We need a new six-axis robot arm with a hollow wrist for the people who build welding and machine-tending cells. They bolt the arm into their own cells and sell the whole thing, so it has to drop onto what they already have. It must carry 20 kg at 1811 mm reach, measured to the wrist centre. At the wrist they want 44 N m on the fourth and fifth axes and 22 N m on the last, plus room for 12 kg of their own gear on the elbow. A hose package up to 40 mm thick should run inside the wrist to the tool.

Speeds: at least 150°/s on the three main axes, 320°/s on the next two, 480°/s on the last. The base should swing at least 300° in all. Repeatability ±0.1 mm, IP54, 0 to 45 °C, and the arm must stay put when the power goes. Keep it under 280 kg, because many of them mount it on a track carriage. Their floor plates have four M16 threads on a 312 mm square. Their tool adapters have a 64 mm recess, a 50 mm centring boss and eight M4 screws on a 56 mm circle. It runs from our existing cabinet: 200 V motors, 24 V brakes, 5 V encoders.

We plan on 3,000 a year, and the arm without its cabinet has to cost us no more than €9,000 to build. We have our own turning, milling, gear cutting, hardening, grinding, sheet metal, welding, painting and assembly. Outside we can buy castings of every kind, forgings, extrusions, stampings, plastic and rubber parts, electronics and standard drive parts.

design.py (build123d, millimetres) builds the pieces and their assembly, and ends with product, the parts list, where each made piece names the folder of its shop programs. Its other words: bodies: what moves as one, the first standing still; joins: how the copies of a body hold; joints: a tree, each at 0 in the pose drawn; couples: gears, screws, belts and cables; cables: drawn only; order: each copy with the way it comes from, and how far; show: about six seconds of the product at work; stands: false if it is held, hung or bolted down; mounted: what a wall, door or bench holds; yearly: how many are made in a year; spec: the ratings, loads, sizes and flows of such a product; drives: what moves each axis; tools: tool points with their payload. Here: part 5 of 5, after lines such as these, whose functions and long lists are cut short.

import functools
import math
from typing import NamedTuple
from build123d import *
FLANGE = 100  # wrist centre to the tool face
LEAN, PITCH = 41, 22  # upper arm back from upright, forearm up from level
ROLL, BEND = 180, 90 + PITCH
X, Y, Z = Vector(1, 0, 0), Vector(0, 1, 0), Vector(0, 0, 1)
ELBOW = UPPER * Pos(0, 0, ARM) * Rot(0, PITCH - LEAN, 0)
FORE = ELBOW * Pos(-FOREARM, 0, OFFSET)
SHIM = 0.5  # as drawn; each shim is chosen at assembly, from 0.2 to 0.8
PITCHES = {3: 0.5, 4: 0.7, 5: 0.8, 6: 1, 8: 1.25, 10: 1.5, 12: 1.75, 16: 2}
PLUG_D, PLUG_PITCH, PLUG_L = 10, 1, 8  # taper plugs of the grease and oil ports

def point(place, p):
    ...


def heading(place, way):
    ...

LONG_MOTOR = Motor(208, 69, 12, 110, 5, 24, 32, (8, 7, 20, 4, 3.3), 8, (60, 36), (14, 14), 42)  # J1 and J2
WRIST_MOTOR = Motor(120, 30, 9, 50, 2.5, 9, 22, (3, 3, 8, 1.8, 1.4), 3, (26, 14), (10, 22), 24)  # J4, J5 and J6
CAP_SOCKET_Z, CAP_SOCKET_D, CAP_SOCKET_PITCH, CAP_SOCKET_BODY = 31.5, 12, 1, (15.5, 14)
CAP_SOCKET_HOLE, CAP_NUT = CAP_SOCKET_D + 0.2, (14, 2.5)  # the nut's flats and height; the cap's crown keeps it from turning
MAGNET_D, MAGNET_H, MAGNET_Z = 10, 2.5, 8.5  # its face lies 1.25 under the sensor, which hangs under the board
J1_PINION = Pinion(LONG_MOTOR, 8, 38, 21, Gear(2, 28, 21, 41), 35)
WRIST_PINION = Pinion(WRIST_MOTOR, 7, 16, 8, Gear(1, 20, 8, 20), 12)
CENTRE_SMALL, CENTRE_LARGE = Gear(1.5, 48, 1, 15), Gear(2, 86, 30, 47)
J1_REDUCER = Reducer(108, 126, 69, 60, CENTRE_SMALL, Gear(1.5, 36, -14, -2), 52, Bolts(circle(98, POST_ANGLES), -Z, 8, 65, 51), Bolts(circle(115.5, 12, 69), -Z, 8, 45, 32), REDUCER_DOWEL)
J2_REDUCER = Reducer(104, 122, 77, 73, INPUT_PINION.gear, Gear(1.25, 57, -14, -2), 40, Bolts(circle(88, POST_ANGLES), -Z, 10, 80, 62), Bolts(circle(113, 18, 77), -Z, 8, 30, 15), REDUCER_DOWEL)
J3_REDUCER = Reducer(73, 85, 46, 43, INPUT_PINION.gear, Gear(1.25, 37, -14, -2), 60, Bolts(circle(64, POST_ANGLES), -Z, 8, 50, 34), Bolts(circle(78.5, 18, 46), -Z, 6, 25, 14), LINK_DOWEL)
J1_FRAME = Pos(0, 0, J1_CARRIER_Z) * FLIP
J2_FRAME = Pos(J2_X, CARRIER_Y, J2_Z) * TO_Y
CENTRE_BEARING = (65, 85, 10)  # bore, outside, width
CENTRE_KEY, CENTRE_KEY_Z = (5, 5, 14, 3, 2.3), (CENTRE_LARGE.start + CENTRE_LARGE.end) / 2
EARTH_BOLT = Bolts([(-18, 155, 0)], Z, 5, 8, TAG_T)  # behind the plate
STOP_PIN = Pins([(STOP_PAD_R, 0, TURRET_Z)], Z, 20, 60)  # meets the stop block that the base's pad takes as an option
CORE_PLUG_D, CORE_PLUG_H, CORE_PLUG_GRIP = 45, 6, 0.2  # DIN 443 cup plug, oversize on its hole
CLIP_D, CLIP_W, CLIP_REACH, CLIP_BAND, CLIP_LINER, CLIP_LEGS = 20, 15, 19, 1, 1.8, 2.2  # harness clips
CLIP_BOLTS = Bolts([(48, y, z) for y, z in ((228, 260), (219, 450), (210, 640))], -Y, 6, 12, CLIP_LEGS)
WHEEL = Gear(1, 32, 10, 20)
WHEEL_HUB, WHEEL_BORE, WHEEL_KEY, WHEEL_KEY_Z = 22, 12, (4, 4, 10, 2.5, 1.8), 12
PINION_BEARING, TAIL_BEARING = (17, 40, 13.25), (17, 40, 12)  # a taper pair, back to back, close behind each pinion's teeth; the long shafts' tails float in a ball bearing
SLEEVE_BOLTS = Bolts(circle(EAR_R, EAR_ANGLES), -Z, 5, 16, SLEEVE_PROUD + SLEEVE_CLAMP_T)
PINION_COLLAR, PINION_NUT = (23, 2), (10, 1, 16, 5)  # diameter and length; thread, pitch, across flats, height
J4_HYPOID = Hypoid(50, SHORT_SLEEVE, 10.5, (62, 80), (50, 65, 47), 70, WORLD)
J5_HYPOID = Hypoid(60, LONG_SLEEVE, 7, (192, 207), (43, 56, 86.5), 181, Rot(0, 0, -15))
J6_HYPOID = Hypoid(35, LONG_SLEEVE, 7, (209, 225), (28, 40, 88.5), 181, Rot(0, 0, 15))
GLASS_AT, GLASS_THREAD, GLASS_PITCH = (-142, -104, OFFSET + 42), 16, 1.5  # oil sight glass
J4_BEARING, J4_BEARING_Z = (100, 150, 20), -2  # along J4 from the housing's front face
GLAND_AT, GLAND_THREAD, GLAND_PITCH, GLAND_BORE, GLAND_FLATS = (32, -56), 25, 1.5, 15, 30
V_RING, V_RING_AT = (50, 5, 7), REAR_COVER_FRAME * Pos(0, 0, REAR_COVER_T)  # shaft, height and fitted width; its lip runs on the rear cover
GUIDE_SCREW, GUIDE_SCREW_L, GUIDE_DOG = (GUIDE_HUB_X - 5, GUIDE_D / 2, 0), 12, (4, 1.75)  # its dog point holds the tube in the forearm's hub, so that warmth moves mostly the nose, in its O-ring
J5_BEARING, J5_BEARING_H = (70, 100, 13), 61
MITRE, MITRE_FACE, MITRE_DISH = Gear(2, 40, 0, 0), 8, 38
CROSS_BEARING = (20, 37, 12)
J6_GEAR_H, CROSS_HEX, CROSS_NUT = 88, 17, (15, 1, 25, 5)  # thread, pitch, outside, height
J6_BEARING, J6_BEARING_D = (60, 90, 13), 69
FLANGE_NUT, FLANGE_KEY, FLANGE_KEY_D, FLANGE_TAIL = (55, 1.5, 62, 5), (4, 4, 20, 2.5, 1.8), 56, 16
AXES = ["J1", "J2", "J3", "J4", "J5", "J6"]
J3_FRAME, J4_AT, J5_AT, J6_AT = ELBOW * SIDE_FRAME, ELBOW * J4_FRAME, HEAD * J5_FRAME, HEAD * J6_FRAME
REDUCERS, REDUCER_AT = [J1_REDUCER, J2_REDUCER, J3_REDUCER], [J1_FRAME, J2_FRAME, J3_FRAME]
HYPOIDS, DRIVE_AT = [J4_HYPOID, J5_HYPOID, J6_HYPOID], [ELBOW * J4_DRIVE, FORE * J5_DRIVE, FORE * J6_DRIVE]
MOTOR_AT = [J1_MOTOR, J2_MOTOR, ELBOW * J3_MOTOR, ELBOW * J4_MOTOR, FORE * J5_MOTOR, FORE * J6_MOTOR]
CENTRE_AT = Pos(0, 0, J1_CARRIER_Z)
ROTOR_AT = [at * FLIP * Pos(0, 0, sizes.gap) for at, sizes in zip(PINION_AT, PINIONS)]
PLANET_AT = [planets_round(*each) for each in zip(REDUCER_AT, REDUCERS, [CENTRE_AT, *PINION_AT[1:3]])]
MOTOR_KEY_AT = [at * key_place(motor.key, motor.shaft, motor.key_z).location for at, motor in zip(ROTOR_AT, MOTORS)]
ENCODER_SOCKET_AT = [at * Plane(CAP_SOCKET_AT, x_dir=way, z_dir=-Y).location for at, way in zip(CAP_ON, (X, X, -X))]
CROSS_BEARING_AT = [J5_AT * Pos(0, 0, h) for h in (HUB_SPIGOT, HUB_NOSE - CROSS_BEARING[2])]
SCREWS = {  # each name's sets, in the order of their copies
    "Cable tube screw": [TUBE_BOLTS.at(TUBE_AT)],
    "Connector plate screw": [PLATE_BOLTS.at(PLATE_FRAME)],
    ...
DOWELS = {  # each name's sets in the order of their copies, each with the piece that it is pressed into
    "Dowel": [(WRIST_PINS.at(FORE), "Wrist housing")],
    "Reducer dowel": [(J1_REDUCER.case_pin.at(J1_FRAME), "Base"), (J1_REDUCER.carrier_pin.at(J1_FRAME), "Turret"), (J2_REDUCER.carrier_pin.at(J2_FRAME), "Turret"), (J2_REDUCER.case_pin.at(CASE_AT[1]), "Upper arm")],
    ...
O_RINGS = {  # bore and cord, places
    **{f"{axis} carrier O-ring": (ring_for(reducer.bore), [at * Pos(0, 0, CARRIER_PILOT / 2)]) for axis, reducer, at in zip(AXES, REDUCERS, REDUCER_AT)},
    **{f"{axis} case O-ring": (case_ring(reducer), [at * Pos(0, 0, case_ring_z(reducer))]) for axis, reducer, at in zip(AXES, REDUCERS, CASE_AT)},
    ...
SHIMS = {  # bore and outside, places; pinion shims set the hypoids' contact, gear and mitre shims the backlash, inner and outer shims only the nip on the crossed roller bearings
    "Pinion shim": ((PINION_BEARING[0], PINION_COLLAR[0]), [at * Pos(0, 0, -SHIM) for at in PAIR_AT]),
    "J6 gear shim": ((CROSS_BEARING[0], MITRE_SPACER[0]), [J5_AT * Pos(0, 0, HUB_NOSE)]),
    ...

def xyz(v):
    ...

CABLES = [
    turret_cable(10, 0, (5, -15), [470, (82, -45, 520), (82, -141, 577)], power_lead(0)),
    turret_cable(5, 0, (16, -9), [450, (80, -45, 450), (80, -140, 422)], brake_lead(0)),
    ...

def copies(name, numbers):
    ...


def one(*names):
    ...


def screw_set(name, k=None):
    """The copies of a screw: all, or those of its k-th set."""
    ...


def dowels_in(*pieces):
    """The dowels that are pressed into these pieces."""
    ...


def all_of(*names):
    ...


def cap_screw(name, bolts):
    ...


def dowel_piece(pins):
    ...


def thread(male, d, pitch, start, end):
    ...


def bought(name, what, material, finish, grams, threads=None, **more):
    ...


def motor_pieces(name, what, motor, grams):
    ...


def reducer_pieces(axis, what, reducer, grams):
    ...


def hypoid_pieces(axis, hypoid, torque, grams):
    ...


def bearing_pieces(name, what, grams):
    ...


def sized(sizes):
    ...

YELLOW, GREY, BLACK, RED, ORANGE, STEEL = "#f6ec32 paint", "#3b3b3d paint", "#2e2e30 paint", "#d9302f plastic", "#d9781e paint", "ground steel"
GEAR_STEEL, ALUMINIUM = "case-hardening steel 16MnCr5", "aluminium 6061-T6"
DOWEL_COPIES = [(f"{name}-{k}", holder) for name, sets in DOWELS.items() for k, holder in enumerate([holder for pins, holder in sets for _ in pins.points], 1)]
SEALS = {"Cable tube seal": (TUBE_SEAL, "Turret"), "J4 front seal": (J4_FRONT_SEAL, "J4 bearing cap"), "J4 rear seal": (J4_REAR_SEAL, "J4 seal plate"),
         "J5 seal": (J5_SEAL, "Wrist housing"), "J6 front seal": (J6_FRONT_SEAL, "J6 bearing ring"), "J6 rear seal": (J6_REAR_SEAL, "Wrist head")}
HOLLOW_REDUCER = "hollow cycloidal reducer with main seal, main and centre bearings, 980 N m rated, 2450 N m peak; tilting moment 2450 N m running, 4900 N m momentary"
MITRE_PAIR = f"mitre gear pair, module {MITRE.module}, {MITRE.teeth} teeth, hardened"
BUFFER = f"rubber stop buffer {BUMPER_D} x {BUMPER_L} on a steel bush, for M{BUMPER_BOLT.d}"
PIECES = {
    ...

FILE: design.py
    **motor_pieces("Wrist motor", "AC servo motor 0.5 kW, 200 V, 1.2 N m rated, 3.6 N m peak, up to 6000 rpm, 24 V brake of 1.3 N m, absolute encoder, shaft seal, IP67", WRIST_MOTOR, (520, 540, 260, 280)),
    **reducer_pieces("J1", HOLLOW_REDUCER, J1_REDUCER, (6200, 11400, 550)),
    **bearing_pieces("J1 reducer bearing", HOLLOW_REDUCER, (75, 55)),
    **reducer_pieces("J2", "cycloidal reducer with main seal and bearings, 1570 N m rated, 3900 N m peak", J2_REDUCER, (6600, 12500, 690)),
    **reducer_pieces("J3", "cycloidal reducer with main seal and bearings, 440 N m rated, 1030 N m peak", J3_REDUCER, (1750, 4200, 240)),
    **hypoid_pieces("J4", J4_HYPOID, 150, (1440, 180)),
    **hypoid_pieces("J5", J5_HYPOID, 150, (325, 380)),
    **hypoid_pieces("J6", J6_HYPOID, 90, (220, 410)),
    **bought("Mitre gear shaft", MITRE_PAIR, GEAR_STEEL, STEEL, 380, [thread(True, *CROSS_NUT[:2], (0, 0, J6_GEAR_H - 1), (0, 0, J6_GEAR_H + CROSS_NUT[3] + 1))]),
    **bought("Mitre wheel", MITRE_PAIR, GEAR_STEEL, STEEL, 375),
    **bearing_pieces("Centre bearing", f"deep groove ball bearing 6813, {sized(CENTRE_BEARING)}", (75, 55)),
    **bearing_pieces("Pinion bearing", f"tapered roller bearing 30203, {sized(PINION_BEARING)}, 20.8 kN", (32, 46)),
    **bearing_pieces("Tail bearing", f"deep groove ball bearing 6203, {sized(TAIL_BEARING)}", (40, 25)),
    **bearing_pieces("Mitre bearing", f"tapered roller bearing 32904, {sized(CROSS_BEARING)}", (24, 32)),
    **bearing_pieces("J4 bearing", f"crossed roller bearing {sized(J4_BEARING)}, split outer ring, 50.9 kN", (832, 618)),
    **bearing_pieces("J5 bearing", f"crossed roller bearing {sized(J5_BEARING)}, split outer ring, 27.7 kN", (200, 150)),
    **bearing_pieces("J6 bearing", f"crossed roller bearing {sized(J6_BEARING)}, split outer ring, 24.3 kN", (172, 128)),
    **{name: {"bought": f"rotary shaft seal {sized(sizes)}, type A, nbr", "material": "rubber", "finish": "black rubber"} for name, (sizes, _) in SEALS.items()},
    **{name: {"bought": f"ORING {bore}x{cord}"} for name, ((bore, cord), _) in O_RINGS.items()},
    **{name: {"bought": f"shim ring {sized((*sizes, SHIM))}", "material": "spring steel", "finish": STEEL} for name, (sizes, _) in SHIMS.items()},
    **bought("Gear cover sealant", "oil-resistant RTV silicone liquid gasket, formed in place", "silicone", "grey rubber", 1),
    **bought("Guide tube seal", f"V-ring V-{V_RING[0]}A, nbr", "rubber", "black rubber", 4),
    **{name: piece for each, sets in SCREWS.items() for name, piece in cap_screw(each, sets[0]).items()},
    "Sleeve screw": {"bought": f"ISO7380 M{SLEEVE_BOLTS.d}x{SLEEVE_BOLTS.length}"},
    **bought("Guide tube screw", f"set screw with dog point, DIN 915, M6 x {GUIDE_SCREW_L}", "steel C45", "blackened steel", 2, [thread(True, 6, PITCHES[6], (0, 0, 0), (0, 0, GUIDE_DOG[1] - GUIDE_SCREW_L))]),
    "Wheel nut": {"bought": f"ISO4035 M{PINION_NUT[0]}x{PINION_NUT[1]}"},
    **{name: dowel_piece(sets[0][0]) for name, sets in DOWELS.items() if name != "J1 stop pin"},
    **bought("J1 stop pin", f"hardened oversize dowel pin {STOP_PIN.d} s6 x {STOP_PIN.length}, steel", "bearing steel 100Cr6", STEEL, 146),
    **bought("Encoder magnet", f"NdFeB N35SH disc magnet {MAGNET_D} x {MAGNET_H}, diametrically magnetised, nickel plated", "neodymium", "nickel", 1.5),
    **{name: {"bought": f"parallel key DIN6885 A {sized(key)}, steel C45", "material": "steel C45", "finish": STEEL}
       for name, key in (("Motor key", LONG_MOTOR.key), ("Wrist motor key", WRIST_MOTOR.key), ("Wheel key", WHEEL_KEY), ("Flange key", FLANGE_KEY), ("Centre key", CENTRE_KEY))},
    **bought("Mitre shaft nut", f"slotted ring nut KM2, M{CROSS_NUT[0]}x{CROSS_NUT[1]}", "steel C45", "blackened steel", 11, [thread(False, *CROSS_NUT[:2], (0, 0, 0), (0, 0, CROSS_NUT[3]))]),
    **bought("Port plug", "taper screw plug DIN906 M10x1, steel, hexagon socket 5", "mild steel S235", YELLOW, 4, [thread(True, PLUG_D, PLUG_PITCH, (0, 0, 0), (0, 0, -PLUG_L))]),
    **bought("Sight glass", f"oil sight glass M{GLASS_THREAD}x{GLASS_PITCH} with its flat seal", "PA6", "black plastic", 8, [thread(True, GLASS_THREAD, GLASS_PITCH, (0, 0, 0), (0, 0, -PLUG_L))]),
    **bought("Core plug", f"cup core plug DIN443 {CORE_PLUG_D}", "steel DC01", YELLOW, 25),
    **bought("Bumper", BUFFER, "rubber", "black rubber", 82),
    **bought("Bumper bush", BUFFER, "mild steel S235", "blackened steel", 80),
    **bought("Encoder socket", "angled swivel encoder socket, 8 pins, keyed, M12x1 with seal, 30 V, 2 A", "PA6-GF30", RED, 12, [thread(True, CAP_SOCKET_D, CAP_SOCKET_PITCH, (0, 0, 0), (0, 0, -7))]),
    **bought("Socket nut", f"panel nut M{CAP_SOCKET_D}x{CAP_SOCKET_PITCH}, {CAP_NUT[0]} across flats", "brass C360", "brass", 1, [thread(False, CAP_SOCKET_D, CAP_SOCKET_PITCH, (0, 0, 0), (0, 0, -CAP_NUT[1]))]),
    **bought("Earth terminal", f"crimp ring terminal for M{EARTH_BOLT.d}, with toothed washer", "copper", "zinc steel", 2),
    **bought("Bulkhead socket", "heavy-duty bulkhead power socket with flange seal and cable clamp, 32 pins, wide keyed mouth, 400 V, 40 A peak", "aluminium A380", GREY, 190),
    **bought("Signal socket", "heavy-duty bulkhead signal socket with flange seal and cable clamp, 32 pins, narrow keyed mouth, 50 V, 3 A", "aluminium A380", GREY, 170),
    **bought("Battery case", "sealed panel battery case with four 3.6 V AA primary cells in parallel, blocking diodes and a 0.2 A fuse, lid opens from outside", "ABS", "black plastic", 190),
    **bought("Junction block", "sealed harness junction with nine outlet sockets and two inlet sockets with cable grips, each coded for its own plug, 250 V, 20 A peak", "PA6-GF30", "black plastic", 120),
    **bought("Harness clip", f"rubber-lined harness clamp for {CLIP_D} mm, long leg, M{CLIP_BOLTS.d}", "zinc steel", "zinc steel", 16),
    **bought("Cable gland", f"cable gland M{GLAND_THREAD}x{GLAND_PITCH} with a slit seal for four 5 mm cables", "PA6", "black plastic", 14, [thread(True, GLAND_THREAD, GLAND_PITCH, (0, 0, 0), (0, 0, -9))]),
    **bought("Gland nut", f"nylon gland nut M{GLAND_THREAD}x{GLAND_PITCH}", "PA6", "black plastic", 2, [thread(False, GLAND_THREAD, GLAND_PITCH, (0, 0, 0), (0, 0, -4))]),
}

MOTOR_COPY = [("Long motor", 1), ("Long motor", 2), ("Short motor", 1), ("Wrist motor", 1), ("Wrist motor", 2), ("Wrist motor", 3)]
PINION_COPY = [("J1 pinion", 1), ("Input pinion", 1), ("Input pinion", 2), ("Wrist pinion", 1), ("Wrist pinion", 2), ("Wrist pinion", 3)]
SLEEVE_COPY = ["Short sleeve-1", "Long sleeve-1", "Long sleeve-2"]
MOTOR_LINK = ["turret", "turret", "elbow", "elbow", "forearm", "forearm"]


def motor_part(k, part):
    return "{} {part}-{}".format(*MOTOR_COPY[k], part=part)


def pinion_part(k, part=""):
    return "{}{part}-{}".format(*PINION_COPY[k], part=part)


def motor_key(k):
    return f"Motor key-{k + 1}" if k < 3 else f"Wrist motor key-{k - 2}"


def pinion_rings(k, ring):
    return copies(f"Pinion bearing {ring} ring", (2 * k - 5, 2 * k - 4))


def sleeve_screws(k):
    return copies("Sleeve screw", (2 * k - 5, 2 * k - 4))


def tail(k, ring):
    """What only the two long pinion shafts have: one ring of the tail bearing, and with the inner one its spacer."""
    return [f"Tail bearing {ring} ring-{k - 3}", *([f"Long spacer-{k - 3}"] if ring == "inner" else [])] if k > 3 else []


def fixed_with_motor(k):
    """What stands still round motor k."""
    inside = [motor_part(k, part) for part in ("housing", "stator", "brake")]
    if k >= 3:
        return [*inside, *screw_set("Wrist motor screw", k - 3), f"Wrist motor O-ring-{k - 2}", SLEEVE_COPY[k - 3], f"Sleeve clamp-{k - 2}", *tail(k, "outer"), *pinion_rings(k, "outer"), *sleeve_screws(k)]
    return [*inside, *[f"{name}-{k + 1}" for name in ("Motor O-ring", "Encoder cap", "Cap gasket", "Encoder board", "Encoder socket", "Socket nut")], *[c for name in ("Motor screw", "Encoder cap screw", "Encoder board screw") for c in screw_set(name, k)],
            *one(f"{AXES[k]} reducer carrier", f"{AXES[k]} carrier O-ring"), *screw_set(f"{AXES[k]} carrier screw")]


def reducer_case(axis):
    return [*one(f"{axis} reducer case", f"{axis} case O-ring"), *screw_set(f"{axis} case screw")]


BODIES = {
    "base": ["Base-1"],
    "turret": [*one("Turret", "Cable guard", "Cable tube seal", "Centre bearing outer ring", "J1 reducer bearing outer ring"), *copies("Port plug", 2), "Harness clip-4", *screw_set("Clip screw", 1), *dowels_in("Turret"), *all_of("Guard screw"), *fixed_with_motor(0), *fixed_with_motor(1)],
    "upper arm": [*one("Upper arm", "Bumper", "Bumper bush"), *copies("Core plug", 2), *copies("Port plug", range(6, 10)), *copies("Harness clip", 3), *screw_set("Clip screw", 0), *dowels_in("Upper arm"), *all_of("Bumper screw"), *reducer_case("J2"), *reducer_case("J3")],
    "elbow": [*one("Elbow housing", "J4 bearing cap", "J4 seal plate", "Rear cover", "Rear gasket", "J4 motor plate", "Shroud", "Harness bracket", "J4 bearing outer ring", "J4 front seal", "J4 rear seal", "J4 outer shim", "J4 cap O-ring", "Seal plate O-ring", "Sight glass", "Junction block", "Cable gland", "Gland nut"),
              *copies("Port plug", (3, 4)), *dowels_in("Elbow housing"), *all_of("J4 cap screw", "Seal plate screw", "Rear cover screw", "J4 plate screw", "Shroud screw", "Strap screw", "Bracket screw", "Junction screw"), *fixed_with_motor(2), *fixed_with_motor(3)],
    "forearm": [*one("Forearm", "J4 shaft", "J4 ring gear", "J4 bearing inner ring", "J4 inner shim", "Motor cover", "Wrist housing", "Gear cover", "Gear cover sealant", "Wrist motor plate", "Guide tube", "Guide tube screw", "J5 clamp ring", "J5 bearing outer ring", "J5 outer shim", "J5 seal"),
                *one("J4 gear shim", "J4 spigot O-ring", "Forearm O-ring", "Guide tube O-ring", "Guide tube seal", "Cover gasket", "Seam gasket"),
                "Port plug-5", *dowels_in("J4 shaft", "Wrist housing"), *all_of("J4 gear screw", "Forearm screw", "Wrist screw", "Motor cover screw", "Wrist plate screw", "Clamp ring screw", "Gear cover screw"), *fixed_with_motor(4), *fixed_with_motor(5)],
    "wrist": [*one("Wrist head", "J5 hub", "J5 ring gear", "J5 bearing inner ring", "J6 bearing ring", "J6 bearing outer ring", "J6 front seal", "J6 rear seal"), *copies("Mitre bearing outer ring", 2),
              *one("J5 inner shim", "J5 gear shim", "J5 hub O-ring", "J6 outer shim", "J6 O-ring"), "Port plug-11", *dowels_in("J5 hub"), *all_of("J5 gear screw", "Wrist head screw", "J6 ring screw")],
    "flange": one("Tool flange", "Mitre wheel", "Mitre wheel shim", "Flange key", "Flange nut", "J6 bearing inner ring"),
    "centre gear": one("Centre gear", "Centre wheel", "Centre key", "Centre bearing inner ring", "J1 reducer bearing inner ring"),
    "mitre shaft": [*one("Mitre gear shaft", "Mitre shaft shim", "Mitre spacer", "J6 gear shim", "J6 ring gear", "Mitre shaft nut"), *copies("Mitre bearing inner ring", 2)],
    **{f"{axis} rotor": [motor_part(k, "rotor"), motor_key(k), pinion_part(k), pinion_part(k, " screw"), *([f"Magnet holder-{k + 1}", f"Encoder magnet-{k + 1}"] if k < 3 else [])] for k, axis in enumerate(AXES)},
    **{f"{axis} crank {n}": [f"{axis} reducer crank-{n}"] for axis in AXES[:3] for n in (1, 2, 3)},
    **{f"{AXES[k]} pinion shaft": [f"{AXES[k]} hypoid pinion-1", *tail(k, "inner"), *[f"{name}-{k - 2}" for name in ("Short spacer", "Pinion shim", "Spur wheel", "Wheel key", "Wheel nut")], *pinion_rings(k, "inner")] for k in (3, 4, 5)},
}


def hinge(name, on, moves, place, way, drawn_at=0, limits=None):
    return {"name": name, "type": "hinge", "on": on, "moves": moves, "at": xyz(place.position), "axis": xyz(way), **({"range": [limit - drawn_at for limit in limits]} if limits else {})}


def shaft(name, on, place, way):
    return hinge(name, on, name, place, way)


def geared(follows, drive, follower, driver, between):
    return {"follows": follows, "drive": drive, "ratio": -driver.teeth / follower.teeth, "between": between}


WAYS = [Z, -Y, Y, heading(FORE, -X), -Y, heading(J6_AT, Z)]
SHAFT_WAYS = [*WAYS[:3], *[heading(drive, Z) for drive in DRIVE_AT]]
JOINTS = [
    hinge("J1", "base", "turret", J1_FRAME, WAYS[0], 0, (-170, 170)),
    hinge("J2", "turret", "upper arm", J2_FRAME, WAYS[1], -LEAN, (-100, 160)),
    hinge("J3", "upper arm", "elbow", J3_FRAME, WAYS[2], PITCH - LEAN, (-85, 190)),
    hinge("J4", "elbow", "forearm", J4_AT, WAYS[3], ROLL, (-200, 200)),
    hinge("J5", "forearm", "wrist", J5_AT * Pos(0, 0, J5_BEARING_H), WAYS[4], BEND, (-180, 180)),
    hinge("J6", "wrist", "flange", J6_AT * Pos(0, 0, J6_BEARING_D), WAYS[5], 0, (-450, 450)),
    shaft("centre gear", "turret", CENTRE_AT, Z),
    shaft("mitre shaft", "wrist", CROSS_BEARING_AT[0], WAYS[4]),
    *[shaft(f"{axis} rotor", MOTOR_LINK[k], ROTOR_AT[k], SHAFT_WAYS[k]) for k, axis in enumerate(AXES)],
    *[shaft(f"{AXES[k]} crank {n + 1}", MOTOR_LINK[k], place, WAYS[k]) for k in range(3) for n, place in enumerate(PLANET_AT[k])],
    *[shaft(f"{AXES[k]} pinion shaft", MOTOR_LINK[k], DRIVE_AT[k - 3], SHAFT_WAYS[k]) for k in (3, 4, 5)],
]
SUNS = [("centre gear", "Centre gear-1"), ("J2 rotor", pinion_part(1)), ("J3 rotor", pinion_part(2))]
COUPLES = [
    *[{"follows": f"{axis} crank 1", "drive": axis, "ratio": sense * reducer.pins, "between": one(f"{axis} reducer crank", f"{axis} reducer {'case' if sense > 0 else 'carrier'}"), "unit": True} for axis, reducer, sense in zip(AXES, REDUCERS, (-1, 1, -1))],
    *[geared(sun, f"{axis} crank 1", reducer.sun, reducer.planet, [copy, f"{axis} reducer crank-1"]) for axis, reducer, (sun, copy) in zip(AXES, REDUCERS, SUNS)],
    *[geared(f"{axis} crank {n}", sun, reducer.planet, reducer.sun, [f"{axis} reducer crank-{n}", copy]) for axis, reducer, (sun, copy) in zip(AXES, REDUCERS, SUNS) for n in (2, 3)],
    geared("J1 rotor", "centre gear", J1_PINION.gear, CENTRE_LARGE, one("J1 pinion", "Centre wheel")),
    geared("mitre shaft", "J6", MITRE, MITRE, one("Mitre gear shaft", "Mitre wheel")),
    *[{"follows": f"{axis} pinion shaft", "drive": drive, "ratio": hypoid.ratio, "between": one(f"{axis} hypoid pinion", f"{axis} ring gear"), "unit": True} for axis, drive, hypoid in zip(AXES[3:], ("J4", "J5", "mitre shaft"), HYPOIDS)],
    *[geared(f"{AXES[k]} rotor", f"{AXES[k]} pinion shaft", WRIST_PINION.gear, WHEEL, [pinion_part(k), f"Spur wheel-{k - 2}"]) for k in (3, 4, 5)],
]
RATINGS = [(980, 2450, 195), (1350, 3400, 175), (440, 1030, 180), (62, 150, 360), (75, 150, 360), (42, 90, 550)]  # N m rated and peak, degrees a second; J5 holds J6's torque as well as its own


# ---------------------------------------------------------------- order of assembly
def put(pieces, way=None, travel=0):
    pieces = [pieces] if isinstance(pieces, str) else pieces
    names = [name if name[0] == "@" or name[-1].isdigit() and name.rstrip("0123456789")[-1] == "-" else f"{name}-1" for name in pieces]
    return {"put": names, **({"from": xyz(way), "travel": travel} if way else {})}


def led_in(names, *moves):
    """Pieces that come in round a corner; the moves lead from their place outward."""
    return {"put": names, "path": [xyz(move) for move in moves]}


def group(name, *steps):
    return {"group": name, "steps": list(steps)}


def screw_in(name, k=0, travel=100):
    return put(screw_set(name, k), -SCREWS[name][k].way, travel)


def press_in(*pieces, travel=40):
    """The dowels of these pieces, set by set."""
    steps = []
    for name, sets in DOWELS.items():
        names = iter(copies(name, sum(len(pins.points) for pins, _ in sets)))
        for pins, holder in sets:
            own = [next(names) for _ in pins.points]
            steps += [put(own, -pins.way, travel)] if holder in pieces else []
    return steps


def up(place):
    return heading(place, Z)


def rings(name, k=1):
    return [f"{name} outer ring-{k}", f"{name} inner ring-{k}"]

def motor_unit(k):
    rear, n = up(MOTOR_AT[k]), k + 1
    encoder = [put(f"Magnet holder-{n}", rear, 30), put(f"Encoder magnet-{n}", rear, 20), put(f"Encoder board-{n}", rear, 20), screw_in("Encoder board screw", k, 20), put(f"Cap gasket-{n}", rear, 20),
               group(f"{AXES[k]} cap", put(f"Encoder cap-{n}"), led_in([f"Socket nut-{n}"], -10 * up(ENCODER_SOCKET_AT[k]), -50 * rear), put(f"Encoder socket-{n}", up(ENCODER_SOCKET_AT[k]), 50)),
               put(f"@{AXES[k]} cap", rear, 50), screw_in("Encoder cap screw", k, 60), put(f"Motor O-ring-{n}", -rear, 50)] if k < 3 else []
    return group(f"{AXES[k]} motor", put([motor_part(k, part) for part in ("housing", "stator", "brake", "rotor")]), *encoder,
                 put(motor_key(k), up(MOTOR_KEY_AT[k]), 90), put(pinion_part(k), -rear, 40), put(pinion_part(k, " screw"), -rear, 70))


def fit_motor(k, travel):
    name, n = ("Motor screw", k) if k < 3 else ("Wrist motor screw", k - 3)
    ring = [put(f"Wrist motor O-ring-{k - 2}", up(MOTOR_AT[k]), travel)] if k >= 3 else []
    return [*ring, motor_unit(k), put(f"@{AXES[k]} motor", up(MOTOR_AT[k]), travel), screw_in(name, n, 280)]


def fit_reducer(k):
    axis, out = AXES[k], up(REDUCER_AT[k])
    return [group(f"{axis} reducer", put([*one(f"{axis} reducer case", f"{axis} reducer carrier"), *copies(f"{axis} reducer crank", 3), *(rings("J1 reducer bearing") if k == 0 else [])]),
                  put(f"{axis} carrier O-ring", -out, 30), put(f"{axis} case O-ring", out, 20)),
            put(f"@{axis} reducer", out, 120), screw_in(f"{axis} carrier screw")]


def fit_sleeve(k):
    axis, out, n = AXES[k], up(DRIVE_AT[k - 3]), k - 2
    long = [put(f"Long spacer-{n - 1}", out, 170), put(rings("Tail bearing", n - 1), out, 50)] if k > 3 else []
    return [group(f"{axis} sleeve", put(SLEEVE_COPY[k - 3]), put(rings("Pinion bearing", 2 * n - 1), out, 150), put(f"Short spacer-{n}", -out, 50), put(rings("Pinion bearing", 2 * n), -out, 20),
                  group(f"{axis} pinion", put(f"{axis} hypoid pinion"), put(f"Pinion shim-{n}", out, 220)), put(f"@{axis} pinion", -out, 230), *long,
                  put(f"Wheel key-{n}", heading(DRIVE_AT[k - 3], X), 30), put(f"Sleeve clamp-{n}", out, 40), put(f"Spur wheel-{n}", out, 40), put(f"Wheel nut-{n}", out, 20)),
            put(f"@{axis} sleeve", out, 280), put(sleeve_screws(k), out, 240)]


AFT, BELOW, DOWN = up(J4_AT), heading(ELBOW, -Z), up(J6_AT)
ORDER = [
    put("Base"), *press_in("Base"), put("Port plug-10", X, 80), put("Earth terminal-2", X, 20), screw_in("Earth screw", 1, 30),
    group("cable tube", put("Cable tube"), put("Cable tube O-ring", Z, 200)), put("@cable tube", -Z, 430), screw_in("Cable tube screw", 0, 230),
    group("turret", put("Turret"), *press_in("Turret", travel=90), put("Cable tube seal", -Z, 100),
          group("centre gear", put("Centre gear"), put("Centre key", X, 20), put("Centre wheel", Z, 40), put(rings("Centre bearing"), Z, 20)), put("@centre gear", -Z, 90), *fit_reducer(0)),
    put("@turret", Z, 200), screw_in("J1 case screw", 0, 270),
    group("connector plate", put("Connector plate"), put(["Bulkhead socket", "Signal socket", "Battery case"], X, 70), put(screw_set("Socket screw"), X, 40), put("Earth terminal-1", -X, 70), screw_in("Earth screw", 0, 70)),
    put("Plate gasket", X, 20), put("@connector plate", X, 80), screw_in("Connector plate screw", 0, 50),
    put("Cable guard", -Y, 180), screw_in("Guard screw", 0, 180), put(copies("Port plug", 2), -Y, 180), put("Harness clip-4", Z, 60), screw_in("Clip screw", 1, 60),
    *fit_motor(0, 320), *fit_reducer(1),
    group("upper arm", put("Upper arm"), *press_in("Upper arm", travel=90), put(copies("Core plug", 2), Y, 40), put(copies("Port plug", range(6, 10)), Y, 100), put(copies("Harness clip", 3), Y, 40), screw_in("Clip screw", 0, 60), put(["Bumper", "Bumper bush"], -Y, 40), screw_in("Bumper screw", 0, 60)),
    put("@upper arm", Y, 130), screw_in("J2 case screw"), *fit_motor(1, 280),
    group("elbow", put("Elbow housing"), *press_in("Elbow housing"), *fit_reducer(2), put("Port plug-3", heading(ELBOW, X), 40), put(["Port plug-4", "Sight glass"], -Y, 50),
          put("Harness bracket", Y, 70), screw_in("Bracket screw", 0, 70), put("Junction block", Y, 70), screw_in("Junction screw", 0, 70),
          group("J4 spindle", put("J4 shaft"), *press_in("J4 shaft"), put("J4 spigot O-ring", -AFT, 20), put(rings("J4 bearing"), AFT, 110), put("J4 gear shim", AFT, 90), put("J4 inner shim", AFT, 90), put("J4 ring gear", AFT, 90), screw_in("J4 gear screw")),
          put("@J4 spindle", -AFT, 120),
          put("J4 cap O-ring", -AFT, 40), group("J4 cap", put("J4 bearing cap"), put("J4 front seal", -AFT, 20), put("J4 outer shim", AFT, 20)), put("@J4 cap", -AFT, 40), screw_in("J4 cap screw", 0, 40),
          *fit_sleeve(3), put("J4 motor plate", BELOW, 220), screw_in("J4 plate screw", 0, 220), *fit_motor(3, 240)),
    put("@elbow", -Y, 320), screw_in("J3 case screw"), *fit_motor(2, 260), put("Shroud", -AFT, 200), screw_in("Shroud screw", 0, 220), screw_in("Strap screw", 0, 60),
    group("forearm", put("Forearm"), put("Forearm O-ring", AFT, 20), put("Guide tube O-ring", -AFT, 20)), put("@forearm", -AFT, 60), screw_in("Forearm screw", 0, 200),
    group("seal plate", put("J4 seal plate"), put("J4 rear seal", -AFT, 20), put("Seal plate O-ring", -AFT, 20)), put("@seal plate", AFT, 90), screw_in("Seal plate screw"),
    group("rear cover", put("Rear cover"), put("Cable gland", AFT, 20), put("Gland nut", -AFT, 20)), put("Rear gasket", AFT, 40), put("@rear cover", AFT, 40), screw_in("Rear cover screw", 0, 40),
    put("Guide tube", AFT, 580), put("Guide tube screw", Y, 60), put("Guide tube seal", AFT, 30),
    group("wrist unit", put("Wrist housing"), put("J5 seal", Y, 20), *press_in("Wrist housing", travel=70), put(rings("J5 bearing"), -Y, 80), put("J5 outer shim", -Y, 80), put("J5 clamp ring", -Y, 70), screw_in("Clamp ring screw", 0, 80),
          group("J5 hub", put("J5 hub"), *press_in("J5 hub"), put(rings("Mitre bearing", 1), Y, 20), put("Mitre spacer", -Y, 30), put(rings("Mitre bearing", 2), -Y, 20), put("J5 hub O-ring", Y, 20),
                put("Mitre shaft shim", Y, 20), put("Mitre gear shaft", Y, 60)), put("@J5 hub", Y, 60),
          put("J5 gear shim", -Y, 70), put("J5 inner shim", -Y, 70), put("J5 ring gear", -Y, 70), screw_in("J5 gear screw", 0, 80), put("J6 gear shim", -Y, 70), put("J6 ring gear", -Y, 70), put("Mitre shaft nut", -Y, 60), *fit_sleeve(4), *fit_sleeve(5),
          put("Wrist motor plate", AFT, 20), screw_in("Wrist plate screw", 0, 30), *fit_motor(4, 60), *fit_motor(5, 170),
          put("Gear cover sealant", -Y, 70), put("Gear cover", -Y, 70), screw_in("Gear cover screw", 0, 60), put("Port plug-5", -Y, 50),
          group("wrist head", put("Wrist head"), put("J6 rear seal", DOWN, 70), put("Port plug-11", Y, 20),
                group("J6 spindle", put("J6 bearing ring"), put("J6 front seal", DOWN, 20), put("Tool flange", DOWN, 90), put("J6 outer shim", -DOWN, 80), put(rings("J6 bearing"), -DOWN, 80), put("J6 O-ring", -DOWN, 70),
                      put("Mitre wheel shim", -DOWN, 70), put("Flange key", heading(J6_AT, X), 50), put("Mitre wheel", -DOWN, 70), put("Flange nut", -DOWN, 40)),
                put("@J6 spindle", DOWN, 80), screw_in("J6 ring screw", 0, 50)),
          put("@wrist head", Y, 60), screw_in("Wrist head screw", 0, 120)),
    put("@wrist unit", -Y, 220), screw_in("Wrist screw", 0, 150),
    put("Cover gasket", -Y, 100), group("motor cover", put("Motor cover"), put("Seam gasket", -AFT, 20)), led_in(["@motor cover"], AFT, -100 * Y), screw_in("Motor cover screw", 0, 150),
]


def reach(j1, lean, pitch, roll=0, tilt=0, spin=0):
    return dict(zip(AXES, (j1, LEAN - lean, pitch - lean - (PITCH - LEAN), roll, pitch - PITCH + tilt, spin)))


product = {
    "name": "Six-axis industrial robot arm, 20 kg payload",
    "yearly": 3000,
    "pieces": PIECES,
    "bodies": BODIES,
    "joins": [*[[f"{seal}-1", f"{housing}-1", "press"] for seal, (_, housing) in SEALS.items()],
              *[[copy, "Upper arm-1", "press"] for copy in copies("Core plug", 2)],
              *[[copy, f"{holder}-1", "press"] for copy, holder in DOWEL_COPIES],
              *[[f"Magnet holder-{k + 1}", other, "glue"] for k in range(3) for other in (motor_part(k, "rotor"), f"Encoder magnet-{k + 1}")],
              ["Centre wheel-1", "Centre gear-1", "press"], ["Guide tube seal-1", "Guide tube-1", "press"], ["Seam gasket-1", "Motor cover-1", "glue"],
              *[[ring, SLEEVE_COPY[k - 3], "press"] for k in (3, 4, 5) for ring in pinion_rings(k, "outer")],
              ["Gear cover sealant-1", "Wrist housing-1", "glue"]],
    "joints": JOINTS,
    "couples": COUPLES,
    "drives": [{"joint": axis, "by": [motor_part(k, "stator"), motor_part(k, "rotor")], "rated": rated, "peak": peak, "speed": speed, "brake": True, **({"with": "J5"} if axis == "J6" else {})}
               for k, (axis, (rated, peak, speed)) in enumerate(zip(AXES, RATINGS))],
    "tools": [{"on": "Tool flange-1", "at": xyz(point(J6_AT, (0, 0, FLANGE))), "payload_kg": 20}],
    "cables": CABLES,
    "order": ORDER,
    "show": [
        {"move": reach(55, -25, -25, spin=90), "seconds": 1.3},
        {"move": reach(55, -42, -38, spin=90), "seconds": 0.6},
        {"move": reach(0, -5, 5, roll=-200, tilt=-60, spin=-180), "seconds": 1.3},
        {"move": reach(-120, -25, -25, spin=-360), "seconds": 1.3},
        {"move": reach(-120, -42, -38, spin=-360), "seconds": 0.6},
        {"move": reach(0, LEAN, PITCH), "seconds": 1.4},
    ],
    "stands": False,
    "mounted": ["Base-1"],
    "spec": {"grams": 250000, "ip": 54, "mates": [["Tool flange-1", "PCD 56"]],
             "loads": [{"on": "Tool flange-1", "newtons": 200, "way": xyz(-Z)}, {"on": "Elbow housing-1", "newtons": 120, "way": xyz(-Z)},
                       *[{"joint": axis, "newton_metres": moment} for axis, moment in zip(AXES[3:], (44, 44, 22))]]},
}
